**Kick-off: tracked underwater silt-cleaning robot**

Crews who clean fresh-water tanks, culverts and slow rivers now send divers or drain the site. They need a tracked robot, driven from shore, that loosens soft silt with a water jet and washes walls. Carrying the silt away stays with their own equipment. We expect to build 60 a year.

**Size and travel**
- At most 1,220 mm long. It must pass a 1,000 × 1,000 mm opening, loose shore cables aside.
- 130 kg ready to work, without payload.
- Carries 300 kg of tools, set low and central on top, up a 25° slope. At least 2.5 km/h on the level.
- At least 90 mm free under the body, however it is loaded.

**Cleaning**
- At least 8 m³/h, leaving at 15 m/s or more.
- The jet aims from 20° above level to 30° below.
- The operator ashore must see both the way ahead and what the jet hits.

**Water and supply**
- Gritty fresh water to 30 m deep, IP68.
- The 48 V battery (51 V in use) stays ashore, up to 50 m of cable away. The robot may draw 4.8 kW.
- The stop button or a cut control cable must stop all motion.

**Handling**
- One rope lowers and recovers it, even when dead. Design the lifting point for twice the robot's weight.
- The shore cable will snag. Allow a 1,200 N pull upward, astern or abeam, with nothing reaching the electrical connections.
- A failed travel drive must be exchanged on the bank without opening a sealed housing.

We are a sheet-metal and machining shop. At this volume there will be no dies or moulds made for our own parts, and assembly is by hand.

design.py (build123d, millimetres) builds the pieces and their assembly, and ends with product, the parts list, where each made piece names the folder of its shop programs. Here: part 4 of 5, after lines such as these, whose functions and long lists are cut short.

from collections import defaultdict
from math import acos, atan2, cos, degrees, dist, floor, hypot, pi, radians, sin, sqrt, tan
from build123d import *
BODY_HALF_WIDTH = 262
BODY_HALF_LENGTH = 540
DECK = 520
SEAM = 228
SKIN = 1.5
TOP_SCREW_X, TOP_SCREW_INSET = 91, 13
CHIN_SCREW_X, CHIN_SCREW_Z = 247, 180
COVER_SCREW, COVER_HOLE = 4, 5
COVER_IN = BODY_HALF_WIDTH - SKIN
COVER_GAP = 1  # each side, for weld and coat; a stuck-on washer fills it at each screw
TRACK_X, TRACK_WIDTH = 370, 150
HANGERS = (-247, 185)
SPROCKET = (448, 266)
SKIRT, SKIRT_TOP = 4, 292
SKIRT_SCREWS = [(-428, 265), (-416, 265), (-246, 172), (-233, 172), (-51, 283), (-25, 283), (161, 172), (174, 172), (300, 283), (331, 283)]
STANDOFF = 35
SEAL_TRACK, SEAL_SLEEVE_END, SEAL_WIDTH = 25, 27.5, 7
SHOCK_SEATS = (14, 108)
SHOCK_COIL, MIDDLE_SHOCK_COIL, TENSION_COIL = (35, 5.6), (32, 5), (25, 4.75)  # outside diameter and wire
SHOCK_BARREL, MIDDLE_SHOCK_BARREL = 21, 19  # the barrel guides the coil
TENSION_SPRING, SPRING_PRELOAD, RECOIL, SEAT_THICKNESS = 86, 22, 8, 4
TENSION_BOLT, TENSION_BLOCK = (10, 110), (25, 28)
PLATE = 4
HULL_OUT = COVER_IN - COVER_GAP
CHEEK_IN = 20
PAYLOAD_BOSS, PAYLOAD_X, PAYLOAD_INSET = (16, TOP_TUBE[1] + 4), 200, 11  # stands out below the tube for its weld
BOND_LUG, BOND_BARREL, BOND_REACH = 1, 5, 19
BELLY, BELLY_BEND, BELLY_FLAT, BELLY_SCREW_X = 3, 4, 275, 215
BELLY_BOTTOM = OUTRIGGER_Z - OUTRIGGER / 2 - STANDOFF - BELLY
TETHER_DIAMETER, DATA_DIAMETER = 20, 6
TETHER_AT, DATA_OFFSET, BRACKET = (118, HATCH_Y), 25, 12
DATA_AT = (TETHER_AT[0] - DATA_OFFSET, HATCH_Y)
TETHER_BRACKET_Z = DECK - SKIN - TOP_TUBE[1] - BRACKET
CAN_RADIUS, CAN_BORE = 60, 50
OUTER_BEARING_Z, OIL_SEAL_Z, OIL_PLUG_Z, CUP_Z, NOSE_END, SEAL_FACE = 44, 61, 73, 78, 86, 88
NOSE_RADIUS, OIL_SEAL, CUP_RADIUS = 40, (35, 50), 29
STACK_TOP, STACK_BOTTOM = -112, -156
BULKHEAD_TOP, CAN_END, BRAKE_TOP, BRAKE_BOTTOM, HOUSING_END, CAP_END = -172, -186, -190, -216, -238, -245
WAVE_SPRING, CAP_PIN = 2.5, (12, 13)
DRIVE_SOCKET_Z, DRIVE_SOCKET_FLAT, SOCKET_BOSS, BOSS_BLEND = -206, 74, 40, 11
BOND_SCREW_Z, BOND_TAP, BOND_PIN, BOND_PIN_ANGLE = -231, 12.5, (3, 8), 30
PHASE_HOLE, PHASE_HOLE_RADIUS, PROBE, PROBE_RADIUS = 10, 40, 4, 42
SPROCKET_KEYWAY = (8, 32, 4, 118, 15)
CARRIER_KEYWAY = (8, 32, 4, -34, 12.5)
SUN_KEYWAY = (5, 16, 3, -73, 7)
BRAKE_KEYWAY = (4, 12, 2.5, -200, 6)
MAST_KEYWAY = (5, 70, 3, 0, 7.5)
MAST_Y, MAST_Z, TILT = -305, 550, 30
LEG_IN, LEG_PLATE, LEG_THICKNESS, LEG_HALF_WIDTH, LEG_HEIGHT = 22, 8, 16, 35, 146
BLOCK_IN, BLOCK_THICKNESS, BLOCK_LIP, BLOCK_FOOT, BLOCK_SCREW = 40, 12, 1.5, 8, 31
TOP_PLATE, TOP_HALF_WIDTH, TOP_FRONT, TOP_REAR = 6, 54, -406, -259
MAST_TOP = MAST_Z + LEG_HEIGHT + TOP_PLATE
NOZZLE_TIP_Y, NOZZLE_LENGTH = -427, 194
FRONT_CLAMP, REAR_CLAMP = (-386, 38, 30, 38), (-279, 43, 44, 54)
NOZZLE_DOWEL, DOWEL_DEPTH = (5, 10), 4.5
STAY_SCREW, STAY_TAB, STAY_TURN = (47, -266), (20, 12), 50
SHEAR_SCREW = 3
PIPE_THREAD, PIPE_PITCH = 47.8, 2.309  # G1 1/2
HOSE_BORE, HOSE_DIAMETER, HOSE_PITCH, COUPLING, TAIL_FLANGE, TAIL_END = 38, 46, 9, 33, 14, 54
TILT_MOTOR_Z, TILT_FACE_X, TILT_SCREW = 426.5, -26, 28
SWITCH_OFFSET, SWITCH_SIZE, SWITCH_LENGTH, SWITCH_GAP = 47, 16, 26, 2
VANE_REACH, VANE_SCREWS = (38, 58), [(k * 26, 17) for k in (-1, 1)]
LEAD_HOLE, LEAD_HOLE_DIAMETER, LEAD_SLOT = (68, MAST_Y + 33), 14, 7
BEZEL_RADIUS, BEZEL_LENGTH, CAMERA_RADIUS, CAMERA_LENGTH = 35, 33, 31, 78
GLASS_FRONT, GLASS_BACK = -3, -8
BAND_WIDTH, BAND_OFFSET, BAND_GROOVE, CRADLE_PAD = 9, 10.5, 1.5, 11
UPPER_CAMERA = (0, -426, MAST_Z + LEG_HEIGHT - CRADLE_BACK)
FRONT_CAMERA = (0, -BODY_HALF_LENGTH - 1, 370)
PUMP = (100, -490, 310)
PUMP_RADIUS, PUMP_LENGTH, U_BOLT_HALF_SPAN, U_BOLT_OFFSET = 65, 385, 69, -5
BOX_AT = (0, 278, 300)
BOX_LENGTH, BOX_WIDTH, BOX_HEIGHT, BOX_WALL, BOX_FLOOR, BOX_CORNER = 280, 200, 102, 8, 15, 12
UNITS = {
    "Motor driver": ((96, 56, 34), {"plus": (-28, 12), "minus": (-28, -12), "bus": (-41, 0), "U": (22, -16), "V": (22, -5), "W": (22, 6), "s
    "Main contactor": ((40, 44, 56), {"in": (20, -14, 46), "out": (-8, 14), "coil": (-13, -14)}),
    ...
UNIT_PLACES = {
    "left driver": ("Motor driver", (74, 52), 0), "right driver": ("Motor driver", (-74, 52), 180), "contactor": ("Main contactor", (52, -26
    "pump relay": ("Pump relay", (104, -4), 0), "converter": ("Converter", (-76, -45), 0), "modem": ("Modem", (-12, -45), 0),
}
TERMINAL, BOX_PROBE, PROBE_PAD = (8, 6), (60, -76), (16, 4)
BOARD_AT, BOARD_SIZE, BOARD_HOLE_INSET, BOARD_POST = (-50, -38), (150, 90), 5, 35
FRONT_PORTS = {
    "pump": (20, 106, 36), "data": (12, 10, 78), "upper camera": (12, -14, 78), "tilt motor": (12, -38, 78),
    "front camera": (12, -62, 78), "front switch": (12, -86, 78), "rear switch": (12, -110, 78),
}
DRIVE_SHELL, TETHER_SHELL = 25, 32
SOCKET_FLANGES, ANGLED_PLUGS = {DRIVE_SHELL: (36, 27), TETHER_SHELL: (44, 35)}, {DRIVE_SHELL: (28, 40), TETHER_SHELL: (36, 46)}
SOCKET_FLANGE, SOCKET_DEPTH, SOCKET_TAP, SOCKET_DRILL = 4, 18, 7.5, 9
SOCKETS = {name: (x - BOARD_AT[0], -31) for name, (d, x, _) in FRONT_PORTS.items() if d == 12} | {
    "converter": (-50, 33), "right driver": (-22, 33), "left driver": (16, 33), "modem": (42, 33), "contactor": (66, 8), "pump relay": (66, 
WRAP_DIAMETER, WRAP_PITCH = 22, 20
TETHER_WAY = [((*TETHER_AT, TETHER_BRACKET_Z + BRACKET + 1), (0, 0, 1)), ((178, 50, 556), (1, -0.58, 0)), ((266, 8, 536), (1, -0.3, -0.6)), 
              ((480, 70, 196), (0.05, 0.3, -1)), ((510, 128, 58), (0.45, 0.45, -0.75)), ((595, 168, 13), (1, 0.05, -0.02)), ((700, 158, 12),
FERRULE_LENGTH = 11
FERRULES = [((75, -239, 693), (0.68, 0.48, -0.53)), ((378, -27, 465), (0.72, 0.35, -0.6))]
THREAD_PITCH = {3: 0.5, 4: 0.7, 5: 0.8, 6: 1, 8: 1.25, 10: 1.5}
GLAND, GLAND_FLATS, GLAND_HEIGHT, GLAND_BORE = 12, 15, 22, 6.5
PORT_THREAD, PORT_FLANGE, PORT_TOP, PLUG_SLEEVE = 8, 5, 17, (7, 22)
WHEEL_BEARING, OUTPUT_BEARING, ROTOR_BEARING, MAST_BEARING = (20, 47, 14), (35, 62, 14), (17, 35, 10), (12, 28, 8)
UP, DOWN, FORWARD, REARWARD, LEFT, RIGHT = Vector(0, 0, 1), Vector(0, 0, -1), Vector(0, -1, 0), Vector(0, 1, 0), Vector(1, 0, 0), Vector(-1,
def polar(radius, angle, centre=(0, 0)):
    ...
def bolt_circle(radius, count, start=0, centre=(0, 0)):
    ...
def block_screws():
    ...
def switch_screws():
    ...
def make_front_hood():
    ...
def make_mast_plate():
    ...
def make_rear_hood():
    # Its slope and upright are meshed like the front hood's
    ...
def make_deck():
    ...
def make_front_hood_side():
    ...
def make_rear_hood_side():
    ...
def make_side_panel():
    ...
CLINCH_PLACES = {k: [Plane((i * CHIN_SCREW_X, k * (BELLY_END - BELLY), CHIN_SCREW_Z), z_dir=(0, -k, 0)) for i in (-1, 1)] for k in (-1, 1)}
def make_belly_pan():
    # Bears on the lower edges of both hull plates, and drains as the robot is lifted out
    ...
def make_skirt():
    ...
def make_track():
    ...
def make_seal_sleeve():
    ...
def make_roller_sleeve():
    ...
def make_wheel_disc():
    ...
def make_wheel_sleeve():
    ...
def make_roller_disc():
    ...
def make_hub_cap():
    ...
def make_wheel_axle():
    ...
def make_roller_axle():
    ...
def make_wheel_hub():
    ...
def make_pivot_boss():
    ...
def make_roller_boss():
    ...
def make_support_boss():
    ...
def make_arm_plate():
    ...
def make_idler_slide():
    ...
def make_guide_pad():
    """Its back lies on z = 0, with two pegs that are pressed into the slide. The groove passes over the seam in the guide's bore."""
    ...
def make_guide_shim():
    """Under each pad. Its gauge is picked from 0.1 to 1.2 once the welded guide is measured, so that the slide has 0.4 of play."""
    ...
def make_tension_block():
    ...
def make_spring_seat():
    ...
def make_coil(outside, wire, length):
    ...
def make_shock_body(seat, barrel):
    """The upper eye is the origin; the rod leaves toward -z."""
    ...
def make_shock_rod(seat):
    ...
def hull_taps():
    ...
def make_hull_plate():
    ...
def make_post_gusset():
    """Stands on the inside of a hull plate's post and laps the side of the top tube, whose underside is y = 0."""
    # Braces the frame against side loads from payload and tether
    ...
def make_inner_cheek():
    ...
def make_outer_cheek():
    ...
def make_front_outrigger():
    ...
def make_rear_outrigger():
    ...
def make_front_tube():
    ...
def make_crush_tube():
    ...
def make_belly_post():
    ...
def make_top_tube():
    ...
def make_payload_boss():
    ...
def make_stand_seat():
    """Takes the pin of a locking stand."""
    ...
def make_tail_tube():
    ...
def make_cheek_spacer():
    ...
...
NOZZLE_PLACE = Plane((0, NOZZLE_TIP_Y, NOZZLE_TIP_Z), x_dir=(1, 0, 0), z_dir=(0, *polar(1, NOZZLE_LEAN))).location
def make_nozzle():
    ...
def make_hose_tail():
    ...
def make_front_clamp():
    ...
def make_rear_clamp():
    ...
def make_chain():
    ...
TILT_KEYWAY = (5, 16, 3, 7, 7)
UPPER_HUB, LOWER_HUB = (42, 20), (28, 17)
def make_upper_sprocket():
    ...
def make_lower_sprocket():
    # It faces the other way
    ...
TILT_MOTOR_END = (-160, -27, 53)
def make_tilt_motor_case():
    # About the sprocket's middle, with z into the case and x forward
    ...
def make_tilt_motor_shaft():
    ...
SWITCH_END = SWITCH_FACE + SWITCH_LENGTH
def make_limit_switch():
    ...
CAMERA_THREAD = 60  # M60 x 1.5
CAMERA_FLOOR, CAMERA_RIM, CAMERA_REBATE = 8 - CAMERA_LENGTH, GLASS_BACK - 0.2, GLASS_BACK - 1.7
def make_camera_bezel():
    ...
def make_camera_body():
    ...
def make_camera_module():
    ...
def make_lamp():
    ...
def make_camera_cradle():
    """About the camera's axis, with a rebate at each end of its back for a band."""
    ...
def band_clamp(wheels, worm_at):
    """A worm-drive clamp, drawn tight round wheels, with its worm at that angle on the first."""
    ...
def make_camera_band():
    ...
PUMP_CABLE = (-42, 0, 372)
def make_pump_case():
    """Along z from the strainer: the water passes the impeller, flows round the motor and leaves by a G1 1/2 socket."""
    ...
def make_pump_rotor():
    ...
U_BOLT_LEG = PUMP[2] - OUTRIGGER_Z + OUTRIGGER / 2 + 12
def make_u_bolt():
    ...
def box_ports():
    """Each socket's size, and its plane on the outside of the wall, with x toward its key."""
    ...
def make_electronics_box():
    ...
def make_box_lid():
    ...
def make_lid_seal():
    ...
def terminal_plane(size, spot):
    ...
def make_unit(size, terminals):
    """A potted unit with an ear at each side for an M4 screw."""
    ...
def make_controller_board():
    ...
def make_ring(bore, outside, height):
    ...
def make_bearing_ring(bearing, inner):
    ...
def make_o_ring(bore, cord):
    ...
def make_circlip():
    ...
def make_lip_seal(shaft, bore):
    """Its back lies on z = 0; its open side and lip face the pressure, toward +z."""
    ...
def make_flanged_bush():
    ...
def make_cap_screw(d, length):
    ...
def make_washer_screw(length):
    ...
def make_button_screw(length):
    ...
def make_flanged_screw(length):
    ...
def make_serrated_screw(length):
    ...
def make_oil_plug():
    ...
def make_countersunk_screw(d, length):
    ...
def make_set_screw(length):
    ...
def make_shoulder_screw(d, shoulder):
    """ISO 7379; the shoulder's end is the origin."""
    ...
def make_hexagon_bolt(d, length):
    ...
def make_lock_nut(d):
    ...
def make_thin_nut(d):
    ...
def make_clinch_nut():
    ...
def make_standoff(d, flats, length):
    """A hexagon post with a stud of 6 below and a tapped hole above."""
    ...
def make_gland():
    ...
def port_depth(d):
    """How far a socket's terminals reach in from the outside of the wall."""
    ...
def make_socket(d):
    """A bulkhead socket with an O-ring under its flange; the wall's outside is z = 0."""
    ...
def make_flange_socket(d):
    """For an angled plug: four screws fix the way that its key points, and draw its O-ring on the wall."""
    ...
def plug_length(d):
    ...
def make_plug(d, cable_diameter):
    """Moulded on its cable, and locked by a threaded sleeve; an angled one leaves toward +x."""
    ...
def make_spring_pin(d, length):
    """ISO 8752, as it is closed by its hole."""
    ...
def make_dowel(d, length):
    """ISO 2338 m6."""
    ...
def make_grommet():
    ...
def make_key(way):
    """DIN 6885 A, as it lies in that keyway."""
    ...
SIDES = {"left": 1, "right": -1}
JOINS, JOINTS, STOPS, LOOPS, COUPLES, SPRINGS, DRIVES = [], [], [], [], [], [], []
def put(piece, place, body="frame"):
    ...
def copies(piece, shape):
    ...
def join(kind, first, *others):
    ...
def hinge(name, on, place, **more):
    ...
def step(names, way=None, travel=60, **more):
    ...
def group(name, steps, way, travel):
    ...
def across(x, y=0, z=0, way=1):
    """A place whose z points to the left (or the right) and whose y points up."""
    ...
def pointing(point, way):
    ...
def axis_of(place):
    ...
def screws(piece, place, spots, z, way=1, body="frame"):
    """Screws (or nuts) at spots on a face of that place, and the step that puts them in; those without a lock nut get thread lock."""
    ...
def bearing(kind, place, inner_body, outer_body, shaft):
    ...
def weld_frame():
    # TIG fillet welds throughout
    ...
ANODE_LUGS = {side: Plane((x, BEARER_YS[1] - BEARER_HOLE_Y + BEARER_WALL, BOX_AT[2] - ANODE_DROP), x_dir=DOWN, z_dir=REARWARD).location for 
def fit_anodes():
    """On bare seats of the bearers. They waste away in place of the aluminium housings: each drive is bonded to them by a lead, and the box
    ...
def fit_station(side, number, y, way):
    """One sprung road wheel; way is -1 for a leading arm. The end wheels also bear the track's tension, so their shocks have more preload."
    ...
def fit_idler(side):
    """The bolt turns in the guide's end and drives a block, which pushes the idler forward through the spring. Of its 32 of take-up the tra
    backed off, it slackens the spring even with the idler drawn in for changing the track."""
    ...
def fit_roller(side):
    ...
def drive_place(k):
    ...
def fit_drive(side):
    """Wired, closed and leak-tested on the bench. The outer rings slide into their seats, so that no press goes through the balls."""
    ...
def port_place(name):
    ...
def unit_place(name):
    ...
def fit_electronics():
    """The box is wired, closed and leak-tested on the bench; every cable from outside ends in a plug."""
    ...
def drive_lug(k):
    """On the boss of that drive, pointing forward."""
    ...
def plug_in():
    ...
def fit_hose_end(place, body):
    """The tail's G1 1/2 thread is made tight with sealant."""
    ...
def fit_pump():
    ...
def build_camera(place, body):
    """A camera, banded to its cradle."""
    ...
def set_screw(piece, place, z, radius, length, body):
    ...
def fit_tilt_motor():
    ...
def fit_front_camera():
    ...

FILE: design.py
def fit_covers():
    pan = put("Belly pan", Pos())
    nuts = {k: [put("Clinch nut", plane.location) for plane in planes] for k, planes in CLINCH_PLACES.items()}
    join("press", pan, *nuts[-1], *nuts[1])
    posts = [(k * BELLY_SCREW_X, y) for k in (-1, 1) for y in HANGERS]
    steps = [*group("belly", [step(pan), step(nuts[-1], REARWARD, 10), step(nuts[1], FORWARD, 10)], DOWN, 70), screws("Long cover screw", Pos(), posts, BELLY_BOTTOM, -1)]
    for number, k in enumerate(SIDES.values(), 1):
        steps.append(screws("Cover washer", across(0), hull_taps(), k * HULL_OUT, k) | {"travel": 8})
        join("glue", f"Hull plate-{number}", *steps[-1]["put"])
    faces = [across(x) for x in (COVER_IN, -BODY_HALF_WIDTH)]
    steps += [step(put("Side panel", face), UP, 360) for face in faces]
    # The hoods' corners are TIG welded and ground
    for hood, side, place, way in (("Front hood", "Front hood side", Pos(), FORWARD), ("Rear hood", "Rear hood side", Rot(0, 0, 180), UP)):
        wrap, sides = put(hood, place), [put(side, face) for face in faces]
        join("weld", wrap, *sides)
        steps += group(hood.lower(), [step(wrap), step(sides[0], LEFT, 20), step(sides[1], RIGHT, 20)], way, 380)
    steps += [step(put("Deck", Rot(0, 0, 90)), UP, 40), *[screws("Long cover screw", across(0), hull_taps(), k * BODY_HALF_WIDTH, k) for k in SIDES.values()],
              screws("Cover screw", Pos(), [(i * TOP_SCREW_X, j * SEAM + k * TOP_SCREW_INSET) for i in (-1, 1) for j in (-1, 1) for k in (-1, 1)], DECK),
              screws("End bolt", Pos(), [(i * PAYLOAD_X, j * (SEAM - PAYLOAD_INSET)) for i in (-1, 1) for j in (-1, 1)], DECK)]  # these tie the payload down
    return steps + [screws("Long cover screw", Rot(90, 0, 0), [(i * CHIN_SCREW_X, CHIN_SCREW_Z) for i in (-1, 1)], k * BODY_HALF_LENGTH, k) for k in (1, -1)]


STAY_PLACE = Pos(*STAY_SCREW, MAST_TOP) * Rot(0, 0, STAY_TURN)


def fit_mast():
    at = across(0, MAST_Y, MAST_Z)
    shaft, sprocket = put("Mast shaft", at, "mast"), put("Upper sprocket", at, "mast")
    steps = [step(shaft), step(put("Mast key", at, "mast"), UP, 20), step(sprocket, LEFT, 70), set_screw("Set screw", at, UPPER_HUB[1] - 6, 7.49, 12, "mast")]
    for k in (1, -1):
        end = across(0, MAST_Y, MAST_Z, k)
        rings = bearing("Mast bearing", end * Pos(0, 0, JOURNAL), "mast", "frame", shaft)
        block = put("Bearing block", end * Pos(0, 0, BLOCK_IN))
        join("press", block, rings[1])
        leg = put("Mast leg", end * Pos(0, 0, LEG_IN), "mast")
        if k > 0:
            vane = put("Tilt vane", at * Pos(0, 0, LEG_IN - SKIN), "mast")
            steps += group("left leg", [step(leg), step(vane, RIGHT, 20), screws("Long cover screw", at, VANE_SCREWS, LEG_IN - SKIN, -1, "mast")], LEFT, 60)
        else:
            steps.append(step(leg, RIGHT))
        steps += [set_screw("Set screw", end, LEG_IN + LEG_PLATE / 2, 7.49, 12, "mast"),
                  step(rings, LEFT * k, 20), step(block, LEFT * k, 30)]
    hinge("mast", "frame", at, range=[-TILT, TILT])
    chain = put("Chain", at)
    COUPLES.append({"follows": "tilt motor", "drive": "mast", "between": ["Lower sprocket-1", sprocket], "belt": chain})
    plate, dowel = put("Top plate", Pos(0, 0, MAST_TOP - TOP_PLATE), "mast"), put("Nozzle dowel", Pos(0, MAST_Y, MAST_TOP - TOP_PLATE), "mast")
    join("press", plate, dowel)
    head = [step(plate), step(dowel, UP, 20), step(put("Stay tab", STAY_PLACE, "mast"), UP, 20), screws("Shear screw", STAY_PLACE, [(0, 0)], SKIN, body="mast"),
            *group("upper camera", build_camera(Plane(UPPER_CAMERA, x_dir=LEFT, z_dir=FORWARD).location, "mast"), DOWN, 40),
            screws("Cradle screw", Pos(), CRADLE_SCREWS, MAST_TOP, body="mast")]
    nozzle = put("Nozzle", NOZZLE_PLACE, "mast")
    clamps = [put(piece, Pos(0, y, MAST_TOP), "mast") for piece, (y, *_) in (("Front clamp", FRONT_CLAMP), ("Rear clamp", REAR_CLAMP))]
    join("clamp", nozzle, *clamps)
    return [step(put("Mast plate", Pos(0, 0, DECK - SKIN)), UP, 20), *group("mast", steps, UP, 60), screws("Lid screw", Pos(), block_screws(), DECK + BLOCK_FOOT),
            step(chain, in_place="opened"),
            step([put("Limit switch", Pos(0, MAST_Y + k * SWITCH_OFFSET, DECK)) for k in (-1, 1)], UP, 30), screws("Switch screw", Pos(), switch_screws(), DECK + SWITCH_SIZE - 3),
            *group("mast head", head, FORWARD, 160), screws("Leg screw", Pos(), LEG_SCREWS, MAST_TOP, body="mast"),
            step(put("Grommet", Pos(*LEAD_HOLE, DECK)), UP, 20), step(nozzle, UP), step(clamps, UP, 30),
            screws("Front clamp screw", Pos(), CLAMP_SCREWS[:2], MAST_TOP + FRONT_CLAMP[2], body="mast") | {"travel": 70},
            screws("Rear clamp screw", Pos(), CLAMP_SCREWS[2:], MAST_TOP + REAR_CLAMP[2], body="mast") | {"travel": 70}]


def dress_tether():
    """Two clamps hold the wrap on the tether; a ferrule closes the eye at each end of the stay wire."""
    # The clamps are opened and closed round it, and the ferrules are threaded on and crimped
    clamps = [put("Tether clamp", Plane(point, x_dir=Vector(way).cross(UP).normalized() * -1, z_dir=way).location) for point, way in TETHER_WAY[3:5]]
    return [*[step(clamp, LEFT, 80) for clamp in clamps], *[step(put("Wire ferrule", pointing(*ferrule), body), LEFT, 80) for ferrule, body in zip(FERRULES, ("mast", "frame"))]]


def fit_track_and_skirt(k):
    face = TRACK_X + CHEEK_IN + PLATE
    # The endless track is levered over the wheels from the side while the idler is drawn in
    return [step(put("Track", Pos(k * TRACK_X, 0, 0)), in_place="wound"), screws("Standoff", across(0), SKIRT_SCREWS, k * face, k),
            step(put("Skirt", across(k * (face + STANDOFF + SKIRT / 2) - SKIRT / 2)), LEFT * k, 40), screws("Skirt screw", across(0), SKIRT_SCREWS, k * (face + STANDOFF + SKIRT), k)]


ORDER = weld_frame() + fit_anodes()
for side in SIDES:
    ORDER += fit_idler(side)
    for number, (y, way) in enumerate([(y, way) for y in HANGERS for way in (-1, 1)], 1):
        ORDER += fit_station(side, number, y, way)
    ORDER += fit_roller(side) + fit_drive(side)
ORDER += fit_electronics() + plug_in() + fit_tilt_motor() + fit_pump() + fit_front_camera() + fit_mast() + fit_covers()
# The hose comes up through the deck's opening, so it is clamped on the nozzle once the deck is on
ORDER += fit_hose_end(NOZZLE_PLACE * Pos(0, 0, NOZZLE_LENGTH), "mast") + fit_track_and_skirt(1) + fit_track_and_skirt(-1) + dress_tether()


# ---------------------------------------------------------------- hose and cables

def cable(d, finish, *points):
    """Each point is (place, direction) on the frame, or (body, place, direction)."""
    return {"d": d, "finish": finish, "through": [[p[0] if len(p) > 2 else "frame", Vector(p[-2]), Vector(p[-1]).normalized()] for p in points]}


def bent(d, *corners):
    """The points of a cable that runs straight from corner to corner, with bends of a little over three diameters."""
    corners = [Vector(corner) for corner in corners]
    ways = [(b - a).normalized() for a, b in zip(corners, corners[1:])]
    points, radius = [(corners[0], ways[0])], 3.1 * d
    for corner, before, after in zip(corners[1:], ways, ways[1:]):
        half = radians(before.get_angle(after)) / 2
        middle = corner + (after - before).normalized() * radius * (1 / cos(half) - 1)
        points += [(corner - before * radius * tan(half), before), (middle, before + after), (corner + after * radius * tan(half), after)]
    return points + [(corners[-1], ways[-1])]


def in_box(x, y, z):
    return Vector(BOX_AT) + Vector(x, y, z)


def plug_end(place, d):
    """Where the cable leaves a plug, and its way there; those of the drives and the tether are angled."""
    plane = Plane(place)
    if d in ANGLED_PLUGS:
        head, reach = ANGLED_PLUGS[d]
        return plane.from_local_coords((reach, 0, PLUG_SLEEVE[1] + head / 2)), plane.x_dir
    return plane.from_local_coords((0, 0, plug_length(d))), plane.z_dir


def to_plug(name):
    point, way = plug_end(port_place(name), box_ports()[name][0])
    return point, -way


def helix(way, start, end, radius, pitch):
    """Four points a turn, round a curve between two fractions of its length."""
    count, side, points = round(4 * (end - start) * way.length / pitch), LEFT, []
    for k in range(count + 1):
        middle, along = way @ (start + (end - start) * k / count), way % (start + (end - start) * k / count)
        side = along.cross(side).normalized()
        points.append((middle + side * radius, along.cross(side) * 2 * pi * radius + along * pitch))
    return points


def curve(points):
    """Smooth Bezier curves from each place and direction to the next."""
    points = [(Vector(point), Vector(along).normalized()) for point, along in points]
    return Wire([Edge.make_bezier(a, a + u * 0.4 * (b - a).length, b - v * 0.4 * (b - a).length, b) for (a, u), (b, v) in zip(points, points[1:])])


def stations(way, count):
    return [(way @ (k / count), way % (k / count)) for k in range(count + 1)]


def hose():
    """The clear hose, and the hard spiral in its wall."""
    start = NOZZLE_PLACE * Pos(0, 0, NOZZLE_LENGTH + TAIL_END + 1)
    near = curve([(start.position, axis_of(start)), ((18, -50, 768), (0.25, 1, 0.4))])
    far = curve([((115, 150, 828), (0.7, 1, 0.05)), ((203, 290, 752), (0, 0.05, -1)), ((115, 179, 612), (-0.65, -0.95, -0.75)), ((56, 85, 518), (-0.15, -0.55, -0.85))])
    rib = HOSE_DIAMETER / 2 - 0.5
    return [cable(HOSE_DIAMETER, "#d5c8ec clear plastic", *[("mast", *point) for point in stations(near, 2)], *stations(far, 12), ((PUMP[0], PUMP[1] + PUMP_LENGTH + TAIL_END + 1, PUMP[2]), FORWARD)),
            cable(2, "#e8e0f4 plastic", *[("mast", *point) for point in helix(near, 0.02, 1, rib, HOSE_PITCH)]), cable(2, "#e8e0f4 plastic", *helix(far, 0, 1, rib, HOSE_PITCH))]


def stay_wire():
    """It holds the tether's bight off the track. Its lower eye runs on the tether, and only rests against the first clamp: as the tether trails, the eye slides toward
    the fairlead, which is never as far from the tab as the wire is long. So it takes none of the drag"""
    eye, out = (STAY_PLACE * Pos(STAY_TAB[0], 0, SKIN / 2)).position, Plane(STAY_PLACE).x_dir
    upper, lower = FERRULES
    loop = [(upper[0], -Vector(upper[1])), (eye + (out + UP) * 6.5, -out), (eye, DOWN), (eye + (out + DOWN) * 6.5, out), upper]
    clamp, reach = Plane(TETHER_WAY[3][0], x_dir=REARWARD, z_dir=TETHER_WAY[3][1]).offset(-BAND_WIDTH), WRAP_DIAMETER / 2 + 2
    noose = [(clamp.from_local_coords(polar(reach, angle)), clamp.from_local_coords(polar(1, angle - 90)) - clamp.origin) for angle in (85, 25, -35, -95, -155)]
    crimp = Vector(lower[0]) + Vector(lower[1]).normalized() * FERRULE_LENGTH
    return cable(2, "stainless steel", *[("mast", *point) for point in loop], lower, (crimp, lower[1]), *noose, (crimp, -Vector(lower[1])))


def tether():
    """Both shore cables hang slack between their plugs and the anchor, which takes all their pull."""
    way = curve(TETHER_WAY)
    power, data, top = to_plug("tether")[0], to_plug("data")[0], TETHER_BRACKET_Z + BRACKET
    shore = [((*DATA_AT, 502), UP), ((94, 58, 527), (0.1, -1, 0.1)), ((128, 30, 526), LEFT), ((200, 42, 524), (1, 0.2, 0)), ((275, 38, 526), (1, -0.2, -0.25)),
             ((340, 22, 474), (0.7, -0.25, -0.7)), ((388, 4, 414), (0.7, -0.35, -0.65)), ((456, -12, 352), (0.45, 0, -0.9)),
             ((482, 2, 226), (0.12, 0.25, -1)), ((522, 100, 82), (0.35, 0.7, -0.7)), ((600, 192, 24), (1, 0.05, -0.1)), ((700, 174, 8), (1, -0.12, 0))]
    return [cable(WRAP_DIAMETER, "black plastic", *stations(way, 32)), cable(2.5, "black plastic", *helix(way, 0, 1, WRAP_DIAMETER / 2 - 0.7, WRAP_PITCH)[8:]),
            cable(TETHER_DIAMETER, "black rubber", *bent(TETHER_DIAMETER, power, power + FORWARD * 28, (*TETHER_AT, power.Z), (*TETHER_AT, top + 1))),
            cable(DATA_DIAMETER, "black rubber", *bent(DATA_DIAMETER, data, (data.X, DATA_AT[1], data.Z), (*DATA_AT, 410), (*DATA_AT, top)), *shore), stay_wire()]


def drive_cables(side):
    """From the box to the drive; the bonding lead from the anode; and inside the drive, from the back of the socket to stator, brake, encoder and leak probe."""
    k = SIDES[side]
    at = drive_place(k)

    def inside(d, finish, *corners):
        return cable(d, finish, *bent(d, *[(at * Pos(*corner)).position for corner in corners]))

    start, end = plug_end(at * DRIVE_PORT.location, DRIVE_SHELL)[0], to_plug(side + " drive")[0]
    anode, boss = ((place * Pos(BOND_REACH, 0, BOND_BARREL / 2)).position for place in (ANODE_LUGS[side], drive_lug(k)))
    gap, low = (BOX_AT[1] + BOX_WIDTH / 2 + SPROCKET[0] - CAN_RADIUS) / 2, anode.Z - 16
    back, y, z, leads = DRIVE_SOCKET_FLAT - SOCKET_DEPTH, PHASE_HOLE_RADIUS, DRIVE_SOCKET_Z, BRAKE_BOTTOM - 10
    return [cable(12, "black rubber", *bent(12, start, (end.X, start.Y, start.Z), (end.X, end.Y + 20, end.Z), end)),
            cable(4, "black rubber", *bent(4, anode, (anode.X, anode.Y, low), (boss.X, gap, low), (boss.X, gap, boss.Z), boss)),
            *[inside(4, "orange plastic", (u, back, z + v), (u, y + v, z + v), (u, y + v, STACK_BOTTOM - 11)) for u, v in bolt_circle(2.4, 3, 90)],
            inside(2, "red plastic", (7, back, z), (7, y + 5, z), (22, y - 2, z), (22, 27, z)), inside(2, "grey plastic", (0, back, z - 7), (0, y, z - 7), (0, y, leads), (0, 15, leads)),
            inside(2, "blue plastic", (-7, back, z), (-7, y + 4, z), *[(*polar(PROBE_RADIUS + 1, angle), z) for angle in (125, 160, 200, 240)], (0, -PROBE_RADIUS, z), (0, -PROBE_RADIUS, BRAKE_TOP - 5))]


def body_cables():
    hole = Vector(*LEAD_HOLE, DECK)
    lead_x, lead_z = SWITCH_END + 7, DECK + SWITCH_SIZE / 2

    def camera(place, body="frame"):
        return [(body, Vector(place) + REARWARD * length, REARWARD) for length in (44, CAMERA_LENGTH + GLAND_HEIGHT)]

    def switch_run(name, offset):
        return [(hole + (2, offset, 0), DOWN), (hole + (2, offset, -20), DOWN), ((20 + 2 * offset, -180, 462 - 3 * offset), (-0.6, 1, 0)), ((FRONT_PORTS[name][1], 20, 410), (-0.2, 1, -0.4)), to_plug(name)]

    return [
        cable(10, "black rubber", ((PUMP[0] + PUMP_CABLE[0], PUMP[1] + PUMP_CABLE[2], PUMP[2]), REARWARD), ((56, -10, 290), REARWARD), to_plug("pump")),
        cable(6, "black rubber", ((-TILT_MOTOR_END[2], MAST_Y - TILT_MOTOR_END[0], TILT_MOTOR_Z + TILT_MOTOR_END[1]), REARWARD), to_plug("tilt motor")),
        cable(5, "black rubber", *camera(FRONT_CAMERA), ((0, -140, 350), REARWARD), ((-58, 40, 355), (-0.1, 1, 0.15)), to_plug("front camera")),
        cable(5, "black rubber", *camera(UPPER_CAMERA, "mast"), ("mast", (0, -278, 612), (0, 0.35, -1)), ((8, -248, 552), (0.4, 0.5, -0.8)), ((40, -232, 534), LEFT), ((64, -252, 543), (0.1, -1, 0.1)),
              (hole + (-2, 0, 0), DOWN), (hole + (-2, 0, -20), DOWN), ((10, -190, 448), (-0.5, 1, -0.1)), to_plug("upper camera")),
        cable(3, "black rubber", ((lead_x, MAST_Y - SWITCH_OFFSET, lead_z), LEFT), ((66, -335, 525), REARWARD), ((70, -290, 535), (0, 1, 0.1)), *switch_run("front switch", -2)),
        cable(3, "black rubber", ((lead_x, MAST_Y + SWITCH_OFFSET, lead_z), LEFT), ((70, -246, 525), (1, 0.8, 0)), ((88, -250, 531), (0.1, -1, 0.3)), *switch_run("rear switch", 2))]


def terminal(unit, name):
    size, terminals = UNITS[UNIT_PLACES[unit][0]]
    return (unit_place(unit) * terminal_plane(size, terminals[name]).offset(TERMINAL[1]).location).position

def pin(port, u=0, v=0):
    """A contact at the back of one of the box's sockets."""
    return (port_place(port) * Pos(u, v, -port_depth(box_ports()[port][0]))).position


def on_board(name):
    return in_box(BOARD_AT[0] + SOCKETS[name][0], BOARD_AT[1] + SOCKETS[name][1], BOX_FLOOR + BOARD_POST + 1.6)


def box_wiring():
    def lead(d, colour, *corners):
        return cable(d, colour + " plastic", *bent(d, *corners))

    def over(point, height):
        return Vector(point.X, point.Y, BOX_AT[2] + height)

    def arch(d, colour, a, b, height, *between):
        return lead(d, colour, a, over(a, height), *between, over(b, height), b)

    def dogleg(d, colour, a, b, way, length):
        return lead(d, colour, a, a + way * length, b - way * length, b)

    def along_floor(d, colour, a, b, y, *between):
        """Out of one side terminal, along the gangway at y, and into another."""
        return lead(d, colour, a, (a.X, BOX_AT[1] + y, a.Z), *between, b)

    fuses = {name: terminal("fuses", name) for name in UNITS["Fuse block"][1]}
    live, switched = terminal("contactor", "in"), terminal("contactor", "out") + (-3.2, 2.4, -2)
    plus, minus = pin("tether", 0, 6), pin("tether", 0, -6)
    # The tether's minus goes straight to the minus bar, and the converter's fuse hangs on the contactor's live side: the controller is up before the contactor closes
    wires = [dogleg(8, "red", plus, live, RIGHT, 9), lead(8, "black", minus, minus + RIGHT * 26, in_box(82, 14, 84), over(fuses["minus"], 86), fuses["minus"]),
             lead(8, "red", switched, over(fuses["plus"], 86), fuses["plus"]),
             lead(3, "red", live + (-3, 4, 0), live + (-2, 50, 0), over(fuses["5 A in"], 64), fuses["5 A in"]),
             along_floor(4, "red", fuses["pump plus"], terminal("pump relay", "in"), 5), dogleg(4, "red", terminal("pump relay", "out"), pin("pump", 4), FORWARD, 15),
             along_floor(4, "black", fuses["pump minus"], pin("pump", -4), 5, in_box(80, 5, 27), in_box(80, -45, 27), pin("pump", -4) + REARWARD * 14)]
    for name, colour in (("plus", "red"), ("minus", "black")):
        end = terminal("converter", name)
        wires.append(along_floor(3, colour, fuses["converter " + name], end, 8, (end.X, BOX_AT[1] + 8, end.Z)))
        wires += [arch(5, colour, fuses[f"{side} {name}"], terminal(side + " driver", name), 72) for side in SIDES]
    for side, height in zip(SIDES, (96, 84)):
        port, driver = side + " drive", side + " driver"
        wires.append(arch(3, "grey", on_board(driver), terminal(driver, "bus"), height))
        for k, (name, d, colour) in enumerate((("U", 4, "orange"), ("V", 4, "orange"), ("W", 4, "orange"), ("sensors", 3, "grey"))):
            start, end = pin(port, SIDES[side] * 4.5 * (k - 1.5)), terminal(driver, name)
            wires.append(lead(d, colour, start, (end.X, end.Y, start.Z), end))
    for name, (d, _, _) in FRONT_PORTS.items():
        if d == 12:
            wires.append(lead(3, "grey", pin(name), over(on_board(name), FRONT_PORTS[name][2]), on_board(name)))
    for unit, name, colour in (("converter", "out", "yellow"), ("modem", "port", "blue")):
        start, end = terminal(unit, name), on_board(unit)
        rise = Vector(start.X, BOX_AT[1] + 15, start.Z)
        wires.append(lead(3, colour, start, rise, over(rise, 72), over(end, 72), end))
    return wires + [arch(2, "white", on_board("contactor"), terminal("contactor", "coil"), 88), arch(2, "white", on_board("pump relay"), terminal("pump relay", "coil"), 95),
                    arch(2, "blue", on_board("leak probe"), in_box(*BOX_PROBE, BOX_FLOOR + PROBE_PAD[1]), 68, in_box(28, -62, 68))]


# ---------------------------------------------------------------- the product

STAINLESS, SHEET, ALLOY = "stainless steel 304", "aluminium 5052-H32", "aluminium 6061-T6"
RED, BLACK, ANODISED_BLACK = "#e02a2c paint", "black paint", "#202022 anodised"
COIL_OVER = "stainless coil-over shock absorber, 146 between eyes, stroke 30, 35 N/mm"
SHOCK, MIDDLE_SHOCK = f"{COIL_OVER}, preload 420 N, preset high-strength coil {SHOCK_COIL[0]} x {SHOCK_COIL[1]}", f"{COIL_OVER}, preload 70 N"
FACE_SEAL = "mechanical face seal for a shaft of 35, silicon carbide on silicon carbide, with NBR cup and bellows"
S6204, S6001 = "stainless ball bearing S6204-2RS 20 x 47 x 14", "stainless ball bearing S6001-2RS 12 x 28 x 8"
REDUCER = "two-stage planetary reducer 25:1, size 96, 110 N m"
MOTOR = "frameless brushless motor 48 V 1500 W, 4.8 N m at 3000 rpm, 100 x 44"
BRAKE = "spring-applied brake 24 V 10 W, 5 N m"
ENCODER = "Hall encoder 5 V with magnet ring"
PUMP_UNIT = "submersible pump with brushless motor 48 V 1100 W, 10 m3/h at 2.2 bar, with strainer and its own driver"
GEARMOTOR = "self-locking worm gear motor 24 V 40 W IP68, 17 N m at 3.7 rpm"
CAMERA = "camera module 1080p 12 V 4 W with four LED lamps"


def made(folder, material, finish, **more):
    return {"folder": folder, "material": material, "finish": finish, **more}


def bought(name, finish, material=None, grams=None, **more):
    return {"bought": name, "finish": finish, **{key: value for key, value in (("material", material), ("grams", grams)) if value}, **more}


def thread(male, d, start, end, pitch=None, at=(0, 0)):
    return {"male": male, "d": d, "pitch": pitch or THREAD_PITCH[d], "from": (*at, start), "to": (*at, end)}


def socket(name, d, grams):
    return bought(f"keyed bulkhead socket M{d} IP68, {name}", "stainless steel", "stainless steel 316", grams,
                  threads=[thread(True, d, 0, -PORT_THREAD, 1.5), thread(True, d, PORT_TOP, PORT_FLANGE, 1.5)])


def flange_socket(name, d, grams):
    return bought(f"keyed square-flange socket M{d} IP68 with O-ring, {name}", "stainless steel", "stainless steel 316", grams, threads=[thread(True, d, PORT_TOP, PORT_FLANGE, 1.5)])


def plug(name, d, grams):
    return bought(f"keyed plug IP68 with locking sleeve M{d}, {name}", "black plastic", "PBT-GF30", grams, threads=[thread(False, d, PLUG_SLEEVE[0], PORT_TOP, 1.5)])


def set_screw_thread(hub, bore_radius):
    return {"male": False, "d": 4, "pitch": THREAD_PITCH[4], "from": (0, -hub[0] / 2, hub[1] - 6), "to": (0, -bore_radius, hub[1] - 6)}


if __name__ == "__main__":
    assembly = Compound(children=[
        *copies("Hull plate", make_hull_plate()),  # Hull plate
        *copies("Inner cheek", make_inner_cheek()),  # Inner cheek
        *copies("Outer cheek", make_outer_cheek()),  # Outer cheek
        *copies("Front outrigger", make_front_outrigger()),  # Front outrigger
        *copies("Rear outrigger", make_rear_outrigger()),  # Rear outrigger
        *copies("Front tube", make_front_tube()),  # Front tube
        *copies("Tail tube", make_tail_tube()),  # Tail tube
        *copies("Top tube", make_top_tube()),  # Top tube
        *copies("Post gusset", make_post_gusset()),  # Post gusset
        *copies("Box bearer", make_box_bearer()),  # Box bearer
        *copies("Cheek spacer", make_cheek_spacer()),  # Cheek spacer
        *copies("Idler guide", make_idler_guide()),  # Idler guide
        *copies("Guide end", make_guide_end()),  # Guide end
        *copies("Crush tube", make_crush_tube()),  # Crush tube
        *copies("Belly post", make_belly_post()),  # Belly post
        *copies("Payload boss", make_payload_boss()),  # Payload boss
        *copies("Stand seat", make_stand_seat()),  # Stand seat
        *copies("Roller boss", make_roller_boss()),  # Roller boss
        *copies("Support boss", make_support_boss()),  # Support boss
        *copies("Drive support", make_drive_support()),  # Drive support
        *copies("Lifting lug", make_lifting_lug()),  # Lifting lug
        *copies("Mast shelf", make_mast_shelf()),  # Mast shelf
        *copies("Tilt hanger", make_tilt_hanger()),  # Tilt hanger
        *copies("Pump saddle", make_pump_saddle()),  # Pump saddle
        *copies("Tether bracket", make_tether_bracket()),  # Tether bracket
        *copies("Camera stand", make_camera_stand()),  # Camera stand
        *copies("Arm plate", make_arm_plate()),  # Arm plate
        *copies("Pivot boss", make_pivot_boss()),  # Pivot boss
        *copies("Wheel hub", make_wheel_hub()),  # Wheel hub
        *copies("Idler slide", make_idler_slide()),  # Idler slide
        *copies("Front hood", make_front_hood()),  # Front hood
        *copies("Front hood side", make_front_hood_side()),  # Front hood side
        *copies("Rear hood", make_rear_hood()),  # Rear hood
        *copies("Rear hood side", make_rear_hood_side()),  # Rear hood side
        *copies("Deck", make_deck()),  # Deck
        *copies("Mast plate", make_mast_plate()),  # Mast plate
        *copies("Side panel", make_side_panel()),  # Side panel
        *copies("Skirt", make_skirt()),  # Skirt
        *copies("Belly pan", make_belly_pan()),  # Belly pan
        *copies("Wheel disc", make_wheel_disc()),  # Wheel disc
        *copies("Roller disc", make_roller_disc()),  # Roller disc
        *copies("Wheel axle", make_wheel_axle()),  # Wheel axle
        *copies("Roller axle", make_roller_axle()),  # Roller axle
        *copies("Output shaft", make_output_shaft()),  # Output shaft
        *copies("Rotor shaft", make_rotor_shaft()),  # Rotor shaft
        *copies("Mast shaft", make_mast_shaft()),  # Mast shaft
        *copies("End washer", make_end_washer()),  # End washer
        *copies("Spring seat", make_spring_seat()),  # Spring seat
        *copies("Tension block", make_tension_block()),  # Tension block
        *copies("Guide pad", make_guide_pad()),  # Guide pad
        *copies("Guide shim", make_guide_shim()),  # Guide shim
        *copies("Fairlead", make_fairlead()),  # Fairlead
        *copies("Seal sleeve", make_seal_sleeve()),  # Seal sleeve
        *copies("Tilt vane", make_tilt_vane()),  # Tilt vane
        *copies("Stay tab", make_stay_tab()),  # Stay tab
        *copies("Hub cap", make_hub_cap()),  # Hub cap
        *copies("Sprocket", make_sprocket()),  # Sprocket
        *copies("Mast leg", make_mast_leg()),  # Mast leg
        *copies("Top plate", make_top_plate()),  # Top plate
        *copies("Drive nose", make_drive_nose()),  # Drive nose
        *copies("Motor can", make_motor_can()),  # Motor can
        *copies("Bearing shield", make_bearing_shield()),  # Bearing shield
        *copies("Brake housing", make_brake_housing()),  # Brake housing
        *copies("End cap", make_end_cap()),  # End cap
        *copies("Electronics box", make_electronics_box()),  # Electronics box
        *copies("Box lid", make_box_lid()),  # Box lid
        *copies("Bearing block", make_bearing_block()),  # Bearing block
        *copies("Camera cradle", make_camera_cradle()),  # Camera cradle
        *copies("Wheel sleeve", make_wheel_sleeve()),  # Wheel sleeve
        *copies("Roller sleeve", make_roller_sleeve()),  # Roller sleeve
        *copies("Nozzle", make_nozzle()),  # Nozzle
        *copies("Hose tail", make_hose_tail()),  # Hose tail
        *copies("Camera body", make_camera_body()),  # Camera body
        *copies("Camera bezel", make_camera_bezel()),  # Camera bezel
        *copies("Front clamp", make_front_clamp()),  # Front clamp
        *copies("Rear clamp", make_rear_clamp()),  # Rear clamp
        *copies("Controller board", make_controller_board()),  # Controller board
        *copies("Track", make_track()),  # Track
        *copies("Shock body", make_shock_body(SHOCK_COIL[0], SHOCK_BARREL)),  # Shock body
        *copies("Shock rod", make_shock_rod(SHOCK_COIL[0])),  # Shock rod
        *copies("Shock spring", make_coil(*SHOCK_COIL, SHOCK_SEATS[1] - SHOCK_SEATS[0])),  # Shock spring
        *copies("Middle shock body", make_shock_body(MIDDLE_SHOCK_COIL[0], MIDDLE_SHOCK_BARREL)),  # Middle shock body
        *copies("Middle shock rod", make_shock_rod(MIDDLE_SHOCK_COIL[0])),  # Middle shock rod
        *copies("Middle shock spring", make_coil(*MIDDLE_SHOCK_COIL, SHOCK_SEATS[1] - SHOCK_SEATS[0])),  # Middle shock spring
        *copies("Tension spring", make_coil(*TENSION_COIL, TENSION_SPRING)),  # Tension spring
        *copies("Wave spring", make_ring(28, ROTOR_BEARING[1] + 0.06, WAVE_SPRING)),  # Wave spring
        *copies("Wheel bearing inner ring", make_bearing_ring(WHEEL_BEARING, True)),  # Wheel bearing inner ring
        *copies("Wheel bearing outer ring", make_bearing_ring(WHEEL_BEARING, False)),  # Wheel bearing outer ring
        *copies("Rotor bearing inner ring", make_bearing_ring(ROTOR_BEARING, True)),  # Rotor bearing inner ring
        *copies("Rotor bearing outer ring", make_bearing_ring(ROTOR_BEARING, False)),  # Rotor bearing outer ring
        *copies("Mast bearing inner ring", make_bearing_ring(MAST_BEARING, True)),  # Mast bearing inner ring
        *copies("Mast bearing outer ring", make_bearing_ring(MAST_BEARING, False)),  # Mast bearing outer ring
        *copies("Output bearing inner ring", make_bearing_ring(OUTPUT_BEARING, True)),  # Output bearing inner ring
        *copies("Output bearing outer ring", make_bearing_ring(OUTPUT_BEARING, False)),  # Output bearing outer ring
        *copies("Circlip", make_circlip()),  # Circlip
        *copies("Lip seal", make_lip_seal(SEAL_TRACK, WHEEL_BEARING[1])),  # Lip seal
        *copies("Oil seal", make_lip_seal(*OIL_SEAL)),  # Oil seal
        *copies("Oil plug", make_oil_plug()),  # Oil plug
        *copies("Flanged bush", make_flanged_bush()),  # Flanged bush
        *copies("Seal seat", make_ring(37, 52, SEAL_FACE - CUP_Z - 2)),  # Seal seat
        *copies("Seal ring", make_ring(37, 50, SEAL_RING)),  # Seal ring
        *copies("Seal cup", make_seal_cup()),  # Seal cup
        *copies("Seal bellows", make_seal_bellows()),  # Seal bellows
        *copies("Reducer case", make_reducer_case()),  # Reducer case
        *copies("Reducer carrier", make_reducer_carrier()),  # Reducer carrier
        *copies("Reducer sun", make_reducer_sun()),  # Reducer sun
        *copies("Stator", make_stator()),  # Stator
        *copies("Rotor", make_rotor()),  # Rotor
        *copies("Brake body", make_brake_body()),  # Brake body
        *copies("Brake disc", make_brake_disc()),  # Brake disc
        *copies("Encoder head", make_encoder_head()),  # Encoder head
        *copies("Encoder magnet", make_ring(8.02, 16.4, 10)),  # Encoder magnet
        *copies("Housing O-ring", make_o_ring(94, 3.5)),  # Housing O-ring
        *copies("Camera O-ring", make_o_ring(52, 2)),  # Camera O-ring
        *copies("Lid seal", make_lid_seal()),  # Lid seal
        *copies("Sprocket key", make_key(SPROCKET_KEYWAY)),  # Sprocket key
        *copies("Carrier key", make_key(CARRIER_KEYWAY)),  # Carrier key
        *copies("Sun key", make_key(SUN_KEYWAY)),  # Sun key
        *copies("Brake key", make_key(BRAKE_KEYWAY)),  # Brake key
        *copies("Mast key", make_key(MAST_KEYWAY)),  # Mast key
        *copies("Tilt key", make_key(TILT_KEYWAY)),  # Tilt key
        *copies("Pump case", make_pump_case()),  # Pump case
        *copies("Pump rotor", make_pump_rotor()),  # Pump rotor
        *copies("U bolt", make_u_bolt()),  # U bolt
        *copies("Hose cuff", make_ring(HOSE_BORE - 0.05, HOSE_DIAMETER, TAIL_END + 1 - TAIL_FLANGE)),  # Hose cuff
        *copies("Hose clamp", band_clamp([(0, 0, HOSE_DIAMETER / 2)], -40)),  # Hose clamp
        *copies("Camera band", make_camera_band()),  # Camera band
        *copies("Tether clamp", band_clamp([(0, 0, WRAP_DIAMETER / 2 - 0.2)], 0)),  # Tether clamp
        *copies("Wire ferrule", make_ring(2, 7, FERRULE_LENGTH)),  # Wire ferrule
        *copies("Tilt motor case", make_tilt_motor_case()),  # Tilt motor case
        *copies("Tilt motor shaft", make_tilt_motor_shaft()),  # Tilt motor shaft
        *copies("Chain", make_chain()),  # Chain
        *copies("Upper sprocket", make_upper_sprocket()),  # Upper sprocket
        *copies("Lower sprocket", make_lower_sprocket()),  # Lower sprocket
        *copies("Limit switch", make_limit_switch()),  # Limit switch
        *copies("Camera module", make_camera_module()),  # Camera module
        *copies("Lamp", make_lamp()),  # Lamp
        *copies("Camera glass", make_ring(0, 58, GLASS_FRONT - GLASS_BACK)),  # Camera glass
        *copies("Motor driver", make_unit(*UNITS["Motor driver"])),  # Motor driver
        *copies("Main contactor", make_unit(*UNITS["Main contactor"])),  # Main contactor
        *copies("Fuse block", make_unit(*UNITS["Fuse block"])),  # Fuse block
        *copies("Pump relay", make_unit(*UNITS["Pump relay"])),  # Pump relay
        *copies("Converter", make_unit(*UNITS["Converter"])),  # Converter
        *copies("Modem", make_unit(*UNITS["Modem"])),  # Modem
        *copies("Small gland", make_gland()),  # Small gland
        *copies("Small socket", make_socket(12)),  # Small socket
        *copies("Small plug", make_plug(12, DATA_DIAMETER)),  # Small plug
        *copies("Pump socket", make_socket(20)),  # Pump socket
        *copies("Pump plug", make_plug(20, 10)),  # Pump plug
        *copies("Drive socket", make_flange_socket(DRIVE_SHELL)),  # Drive socket
        *copies("Drive plug", make_plug(DRIVE_SHELL, 12)),  # Drive plug
        *copies("Tether socket", make_flange_socket(TETHER_SHELL)),  # Tether socket
        *copies("Tether plug", make_plug(TETHER_SHELL, TETHER_DIAMETER)),  # Tether plug
        *copies("Tether anchor", make_tether_anchor()),  # Tether anchor
        *copies("Drive probe", make_drive_probe()),  # Drive probe
        *copies("Box probe", make_ring(0, *PROBE_PAD)),  # Box probe
        *copies("Anode", make_anode()),  # Anode
        *copies("Bond lug", make_bond_lug()),  # Bond lug
        *copies("Bond pin", make_spring_pin(*BOND_PIN)),  # Bond pin
        *copies("Grommet", make_grommet()),  # Grommet
        *copies("Standoff", make_standoff(COVER_SCREW, 7, STANDOFF)),  # Standoff
        *copies("Board post", make_standoff(3, 5.5, BOARD_POST)),  # Board post
        *copies("Pivot screw", make_shoulder_screw(12, 45)),  # Pivot screw
        *copies("Shock screw", make_shoulder_screw(8, 45)),  # Shock screw
        *copies("Eye screw", make_shoulder_screw(8, 25)),  # Eye screw
        *copies("Can screw", make_cap_screw(5, 25)),  # Can screw
        *copies("Housing screw", make_cap_screw(5, 70)),  # Housing screw
        *copies("Brake screw", make_cap_screw(4, 35)),  # Brake screw
        *copies("Encoder screw", make_cap_screw(3, 10)),  # Encoder screw
        *copies("Drive bolt", make_cap_screw(8, 25)),  # Drive bolt
        *copies("Unit screw", make_cap_screw(4, 10)),  # Unit screw
        *copies("Board screw", make_cap_screw(3, 6)),  # Board screw
        *copies("Lid screw", make_cap_screw(5, 16)),  # Lid screw
        *copies("Box screw", make_serrated_screw(10)),  # Box screw
        *copies("Tilt motor screw", make_cap_screw(6, 12)),  # Tilt motor screw
        *copies("Switch screw", make_cap_screw(3, 20)),  # Switch screw
        *copies("Reducer screw", make_cap_screw(6, 90)),  # Reducer screw
        *copies("Anode screw", make_cap_screw(6, 40)),  # Anode screw
        *copies("Anchor screw", make_cap_screw(6, 35)),  # Anchor screw
        *copies("Bond screw", make_cap_screw(6, 12)),  # Bond screw
        *copies("Socket screw", make_cap_screw(3, 10)),  # Socket screw
        *copies("Shear screw", make_cap_screw(SHEAR_SCREW, 8)),  # Shear screw
        *copies("Nozzle dowel", make_dowel(*NOZZLE_DOWEL)),  # Nozzle dowel
        *copies("Front clamp screw", make_washer_screw(45)),  # Front clamp screw
        *copies("Rear clamp screw", make_washer_screw(60)),  # Rear clamp screw
        *copies("Cover screw", make_button_screw(6)),  # Cover screw
        *copies("Long cover screw", make_button_screw(8)),  # Long cover screw
        *copies("Skirt screw", make_flanged_screw(10)),  # Skirt screw
        *copies("Cover washer", make_ring(4.3, 9, COVER_GAP)),  # Cover washer
        *copies("Hub screw", make_countersunk_screw(6, 16)),  # Hub screw
        *copies("Leg screw", make_countersunk_screw(5, 16)),  # Leg screw
        *copies("Cradle screw", make_countersunk_screw(4, 12)),  # Cradle screw
        *copies("Set screw", make_set_screw(12)),  # Set screw
        *copies("Short set screw", make_set_screw(6)),  # Short set screw
        *copies("Tension bolt", make_hexagon_bolt(*TENSION_BOLT)),  # Tension bolt
        *copies("End bolt", make_hexagon_bolt(10, 25)),  # End bolt
        *copies("Tension nut", make_thin_nut(10)),  # Tension nut
        *copies("Pivot nut", make_lock_nut(10)),  # Pivot nut
        *copies("Lock nut", make_lock_nut(8)),  # Lock nut
        *copies("Shock nut", make_lock_nut(6)),  # Shock nut
        *copies("Clinch nut", make_clinch_nut()),  # Clinch nut
    ])

    product = {
        "name": "Tracked underwater silt-cleaning robot",
        "yearly": 60,
        "pieces": {
            "Hull plate": made("hull_plate", STAINLESS, BLACK),
            "Inner cheek": made("inner_cheek", STAINLESS, BLACK),
            "Outer cheek": made("outer_cheek", STAINLESS, BLACK),
            "Front outrigger": made("front_outrigger", STAINLESS, BLACK),
            "Rear outrigger": made("rear_outrigger", STAINLESS, BLACK),
            "Front tube": made("front_tube", STAINLESS, BLACK),
            "Tail tube": made("tail_tube", STAINLESS, BLACK),
            "Top tube": made("top_tube", STAINLESS, BLACK),
            "Post gusset": made("post_gusset", STAINLESS, BLACK),
            "Box bearer": made("box_bearer", STAINLESS, BLACK),
            "Cheek spacer": made("cheek_spacer", STAINLESS, BLACK),
            "Idler guide": made("idler_guide", STAINLESS, BLACK),
            "Guide end": made("guide_end", STAINLESS, BLACK),
            "Crush tube": made("crush_tube", STAINLESS, BLACK),
            "Belly post": made("belly_post", STAINLESS, BLACK),
            "Payload boss": made("payload_boss", STAINLESS, BLACK),
            "Stand seat": made("stand_seat", STAINLESS, BLACK),
            "Roller boss": made("roller_boss", STAINLESS, BLACK),
            "Support boss": made("support_boss", STAINLESS, BLACK),
            "Drive support": made("drive_support", STAINLESS, BLACK),
            "Lifting lug": made("lifting_lug", STAINLESS, BLACK),
            "Mast shelf": made("mast_shelf", STAINLESS, BLACK),
            "Tilt hanger": made("tilt_hanger", STAINLESS, BLACK),
            "Pump saddle": made("pump_saddle", STAINLESS, BLACK),
            "Tether bracket": made("tether_bracket", STAINLESS, BLACK),
            "Camera stand": made("camera_stand", STAINLESS, BLACK),
            "Arm plate": made("arm_plate", STAINLESS, BLACK),
            "Pivot boss": made("pivot_boss", STAINLESS, BLACK),
            "Wheel hub": made("wheel_hub", STAINLESS, BLACK),
            "Idler slide": made("idler_slide", STAINLESS, BLACK),
            "Front hood": made("front_hood", SHEET, RED),
            "Front hood side": made("front_hood_side", SHEET, RED),
            "Rear hood": made("rear_hood", SHEET, RED),
            "Rear hood side": made("rear_hood_side", SHEET, RED),
            "Deck": made("deck", SHEET, RED),
            "Mast plate": made("mast_plate", SHEET, RED),
            "Side panel": made("side_panel", SHEET, RED),
            "Skirt": made("skirt", SHEET, RED),
            "Belly pan": made("belly_pan", SHEET, BLACK),
            "Wheel disc": made("wheel_disc", "acetal (POM)", "#3a3a3c plastic"),
            "Roller disc": made("roller_disc", "acetal (POM)", "#3a3a3c plastic"),
            "Wheel axle": made("wheel_axle", STAINLESS, "stainless steel"),
            "Roller axle": made("roller_axle", STAINLESS, "stainless steel"),
            "Output shaft": made("output_shaft", STAINLESS, "stainless steel"),
            "Rotor shaft": made("rotor_shaft", STAINLESS, "stainless steel"),
            "Mast shaft": made("mast_shaft", STAINLESS, "stainless steel"),
            "End washer": made("end_washer", STAINLESS, "stainless steel"),
            "Spring seat": made("spring_seat", STAINLESS, "stainless steel"),
            "Tension block": made("tension_block", "phosphor bronze", "bronze", threads=[thread(False, TENSION_BOLT[0], TENSION_BLOCK[1], 0)]),
            "Guide pad": made("guide_pad", "acetal (POM)", "#3a3a3c plastic"),
            "Guide shim": made("guide_shim", STAINLESS, "stainless steel"),
            "Fairlead": made("fairlead", "acetal (POM)", "#e02a2c plastic"),
            "Seal sleeve": made("seal_sleeve", "stainless steel 420", "stainless steel"),
            "Tilt vane": made("tilt_vane", "stainless steel 430", BLACK),
            "Stay tab": made("stay_tab", STAINLESS, "stainless steel"),
            "Hub cap": made("hub_cap", ALLOY, ANODISED_BLACK),
            "Sprocket": made("sprocket", "alloy steel 42CrMo4", "blackened steel"),
            "Mast leg": made("mast_leg", ALLOY, ANODISED_BLACK),
            "Top plate": made("top_plate", ALLOY, ANODISED_BLACK),
            "Drive nose": made("drive_nose", ALLOY, "aluminium"),
            "Motor can": made("motor_can", ALLOY, "aluminium"),
            "Bearing shield": made("bearing_shield", ALLOY, "aluminium"),
            "Brake housing": made("brake_housing", ALLOY, "aluminium"),
            "End cap": made("end_cap", ALLOY, "aluminium"),
            "Electronics box": made("electronics_box", ALLOY, "aluminium"),
            "Box lid": made("box_lid", ALLOY, "aluminium"),
            "Bearing block": made("bearing_block", ALLOY, "aluminium"),
            "Camera cradle": made("camera_cradle", ALLOY, "aluminium"),
            "Wheel sleeve": made("wheel_sleeve", ALLOY, "aluminium"),
            "Roller sleeve": made("roller_sleeve", ALLOY, "aluminium"),
            "Nozzle": made("nozzle", ALLOY, "aluminium", threads=[thread(False, PIPE_THREAD, NOZZLE_LENGTH, NOZZLE_LENGTH - 14, PIPE_PITCH)]),
            "Hose tail": made("hose_tail", ALLOY, "aluminium", threads=[thread(True, PIPE_THREAD, -4, -16, PIPE_PITCH)]),
            "Camera body": made("camera_body", "stainless steel 316", "stainless steel", threads=[thread(True, CAMERA_THREAD, CAMERA_REBATE, 2 - BEZEL_LENGTH, 1.5)]),
            "Camera bezel": made("camera_bezel", "stainless steel 316", "stainless steel", threads=[thread(False, CAMERA_THREAD, -10, -BEZEL_LENGTH, 1.5)]),
            "Front clamp": made("front_clamp", ALLOY, ANODISED_BLACK),
            "Rear clamp": made("rear_clamp", ALLOY, ANODISED_BLACK),
            "Controller board": made("controller_board", "FR4", "green plastic"),
            "Track": bought("endless rubber track 150 x 56 x 46 with steel cords, drive links and tooth pockets", "#38383a rubber", "rubber NR", 11500),
            "Shock body": bought(SHOCK, "stainless steel", "stainless steel 304", 175),
            "Shock rod": bought(SHOCK, "stainless steel", "stainless steel 304", 85),
            "Shock spring": bought(SHOCK, "stainless steel", "stainless spring steel 301", 205),
            "Middle shock body": bought(MIDDLE_SHOCK, "stainless steel", "stainless steel 304", 140),
            "Middle shock rod": bought(MIDDLE_SHOCK, "stainless steel", "stainless steel 304", 80),
            "Middle shock spring": bought(MIDDLE_SHOCK, "stainless steel", "stainless spring steel 301", 150),
            "Tension spring": bought(f"stainless compression spring {TENSION_COIL[0]} x 108, wire {TENSION_COIL[1]}, 40 N/mm, preset", "stainless steel", "stainless spring steel 301", 133),
            "Wave spring": bought("split wave spring that clings in a bearing's bore of 35, free height 5, 90 N at 2.5", "stainless steel", "stainless spring steel 301", 3),
            "Wheel bearing inner ring": bought(S6204, "stainless steel", "stainless steel 420", 35),
            "Wheel bearing outer ring": bought(S6204, "stainless steel", "stainless steel 420", 71),
            "Rotor bearing inner ring": bought("BEARING 6003", "stainless steel"),
            "Rotor bearing outer ring": bought("BEARING 6003", "stainless steel"),
            "Mast bearing inner ring": bought(S6001, "stainless steel", "stainless steel 420", 7),
            "Mast bearing outer ring": bought(S6001, "stainless steel", "stainless steel 420", 15),
            "Output bearing inner ring": bought("ball bearing 6007-2RS 35 x 62 x 14", "steel", "bearing steel 100Cr6", 50),
            "Output bearing outer ring": bought("ball bearing 6007-2RS 35 x 62 x 14", "steel", "bearing steel 100Cr6", 105),
            "Circlip": bought("internal circlip DIN 472 47 x 1.75", "stainless steel", "stainless spring steel 301", 7),
            "Lip seal": bought("shaft seal DIN 3760 25 x 47 x 7 for 5 bar, with stainless spring", "black rubber", "rubber NBR", 16),
            "Oil seal": bought("shaft seal DIN 3760 35 x 50 x 7 for 5 bar, with a PTFE lip for soft shafts", "black rubber", "rubber NBR", 14),
            "Oil plug": bought("taper plug DIN 906 M8 x 1", "stainless steel", "stainless steel 304", 2, threads=[thread(True, OIL_PLUG, 0, -8, 1)]),
            "Flanged bush": bought("polymer flanged bush 12 x 14 x 12", "grey plastic", "acetal (POM)", 1),
            "Seal seat": bought(FACE_SEAL, "dark grey plastic", "silicon carbide", 26),
            "Seal ring": bought(FACE_SEAL, "dark grey plastic", "silicon carbide", 11),
            "Seal cup": bought(FACE_SEAL, "black rubber", "rubber NBR", 7),
            "Seal bellows": bought(FACE_SEAL, "black rubber", "rubber NBR", 25),
            "Reducer case": bought(REDUCER, "steel", "alloy steel 42CrMo4", 1250),
            "Reducer carrier": bought(REDUCER, "steel", "alloy steel 42CrMo4", 900),
            "Reducer sun": bought(REDUCER, "steel", "alloy steel 42CrMo4", 70),
            "Stator": bought(MOTOR, "copper", "electrical steel M270-35A", 1650),
            "Rotor": bought(MOTOR, "steel", "electrical steel M270-35A", 650),
            "Brake body": bought(BRAKE, "blackened steel", "steel C45", 480, threads=[thread(False, 3, BRAKE_BOTTOM, BRAKE_BOTTOM + 8, at=spot) for spot in bolt_circle(ENCODER_SCREW_RADIUS, 2)]),
            "Brake disc": bought(BRAKE, "steel", "steel C45", 60),
            "Encoder head": bought(ENCODER, "black plastic", "PBT-GF30", 20),
            "Encoder magnet": bought(ENCODER, "steel", "steel C45", 10),
            "Housing O-ring": bought("ORING 94x3.5", "black rubber", "rubber NBR"),
            "Camera O-ring": bought("ORING 52x2", "black rubber", "rubber NBR"),
            "Lid seal": bought("O-ring 285 x 3.5", "black rubber", "rubber NBR", 11),
            "Sprocket key": bought("parallel key DIN 6885 A 8 x 7 x 32", "stainless steel", "stainless steel 420", 13),
            "Carrier key": bought("parallel key DIN 6885 A 8 x 7 x 32, C45", "steel", "steel C45", 13),
            "Sun key": bought("parallel key DIN 6885 A 5 x 5 x 16", "stainless steel", "stainless steel 304", 3),
            "Brake key": bought("parallel key DIN 6885 A 4 x 4 x 12", "stainless steel", "stainless steel 304", 1.4),
            "Mast key": bought("parallel key DIN 6885 A 5 x 5 x 70", "stainless steel", "stainless steel 304", 14),
            "Tilt key": bought("parallel key DIN 6885 A 5 x 5 x 16", "stainless steel", "stainless steel 304", 3),
            "Pump case": bought(PUMP_UNIT, "stainless steel", "stainless steel 304", 7600, threads=[thread(False, PIPE_THREAD, PUMP_LENGTH, PUMP_LENGTH - 20, PIPE_PITCH)]),
            "Pump rotor": bought(PUMP_UNIT, "stainless steel", "stainless steel 304", 1900),
            "U bolt": bought("U-bolt M8 for pipe 130", "stainless steel", "stainless steel 304", 200, threads=[{"male": True, "d": 8, "pitch": 1.25, "from": (k * U_BOLT_HALF_SPAN, 40 - U_BOLT_LEG, 0), "to": (k * U_BOLT_HALF_SPAN, -U_BOLT_LEG, 0)} for k in (-1, 1)]),
            "Hose cuff": bought("end of the soft spiral PVC hose 38 x 46", "clear", "TPE", 28),  # plasticised PVC of 70 Shore A, which stretches over the barbs
            "Hose clamp": bought("worm-drive hose clamp DIN 3017 32-50", "stainless steel", "stainless steel 304", 20),
            "Camera band": bought("worm-drive hose clamp DIN 3017 60-80", "stainless steel", "stainless steel 304", 25),
            "Tether clamp": bought("worm-drive hose clamp DIN 3017 20-32", "stainless steel", "stainless steel 304", 15),
            "Wire ferrule": bought("wire rope ferrule EN 13411-3 size 2", "aluminium", "aluminium 5052-H32", 1),
            "Tilt motor case": bought(GEARMOTOR, "aluminium", "aluminium A380", 1700, threads=[thread(False, 6, -TILT_FACE_X, 12 - TILT_FACE_X, at=(i * TILT_SCREW, j * TILT_SCREW)) for i in (-1, 1) for j in (-1, 1)]),
            "Tilt motor shaft": bought(GEARMOTOR, "stainless steel", "stainless steel 304", 300),
            "Chain": bought("stainless roller chain 06B-1, 42 links", "blackened steel", "stainless steel 304", 165),

            "Upper sprocket": bought("stainless chain sprocket 06B-1, 19 teeth, bore 15 with keyway", "blackened steel", "stainless steel 304", 250, threads=[set_screw_thread(UPPER_HUB, 7.5)]),
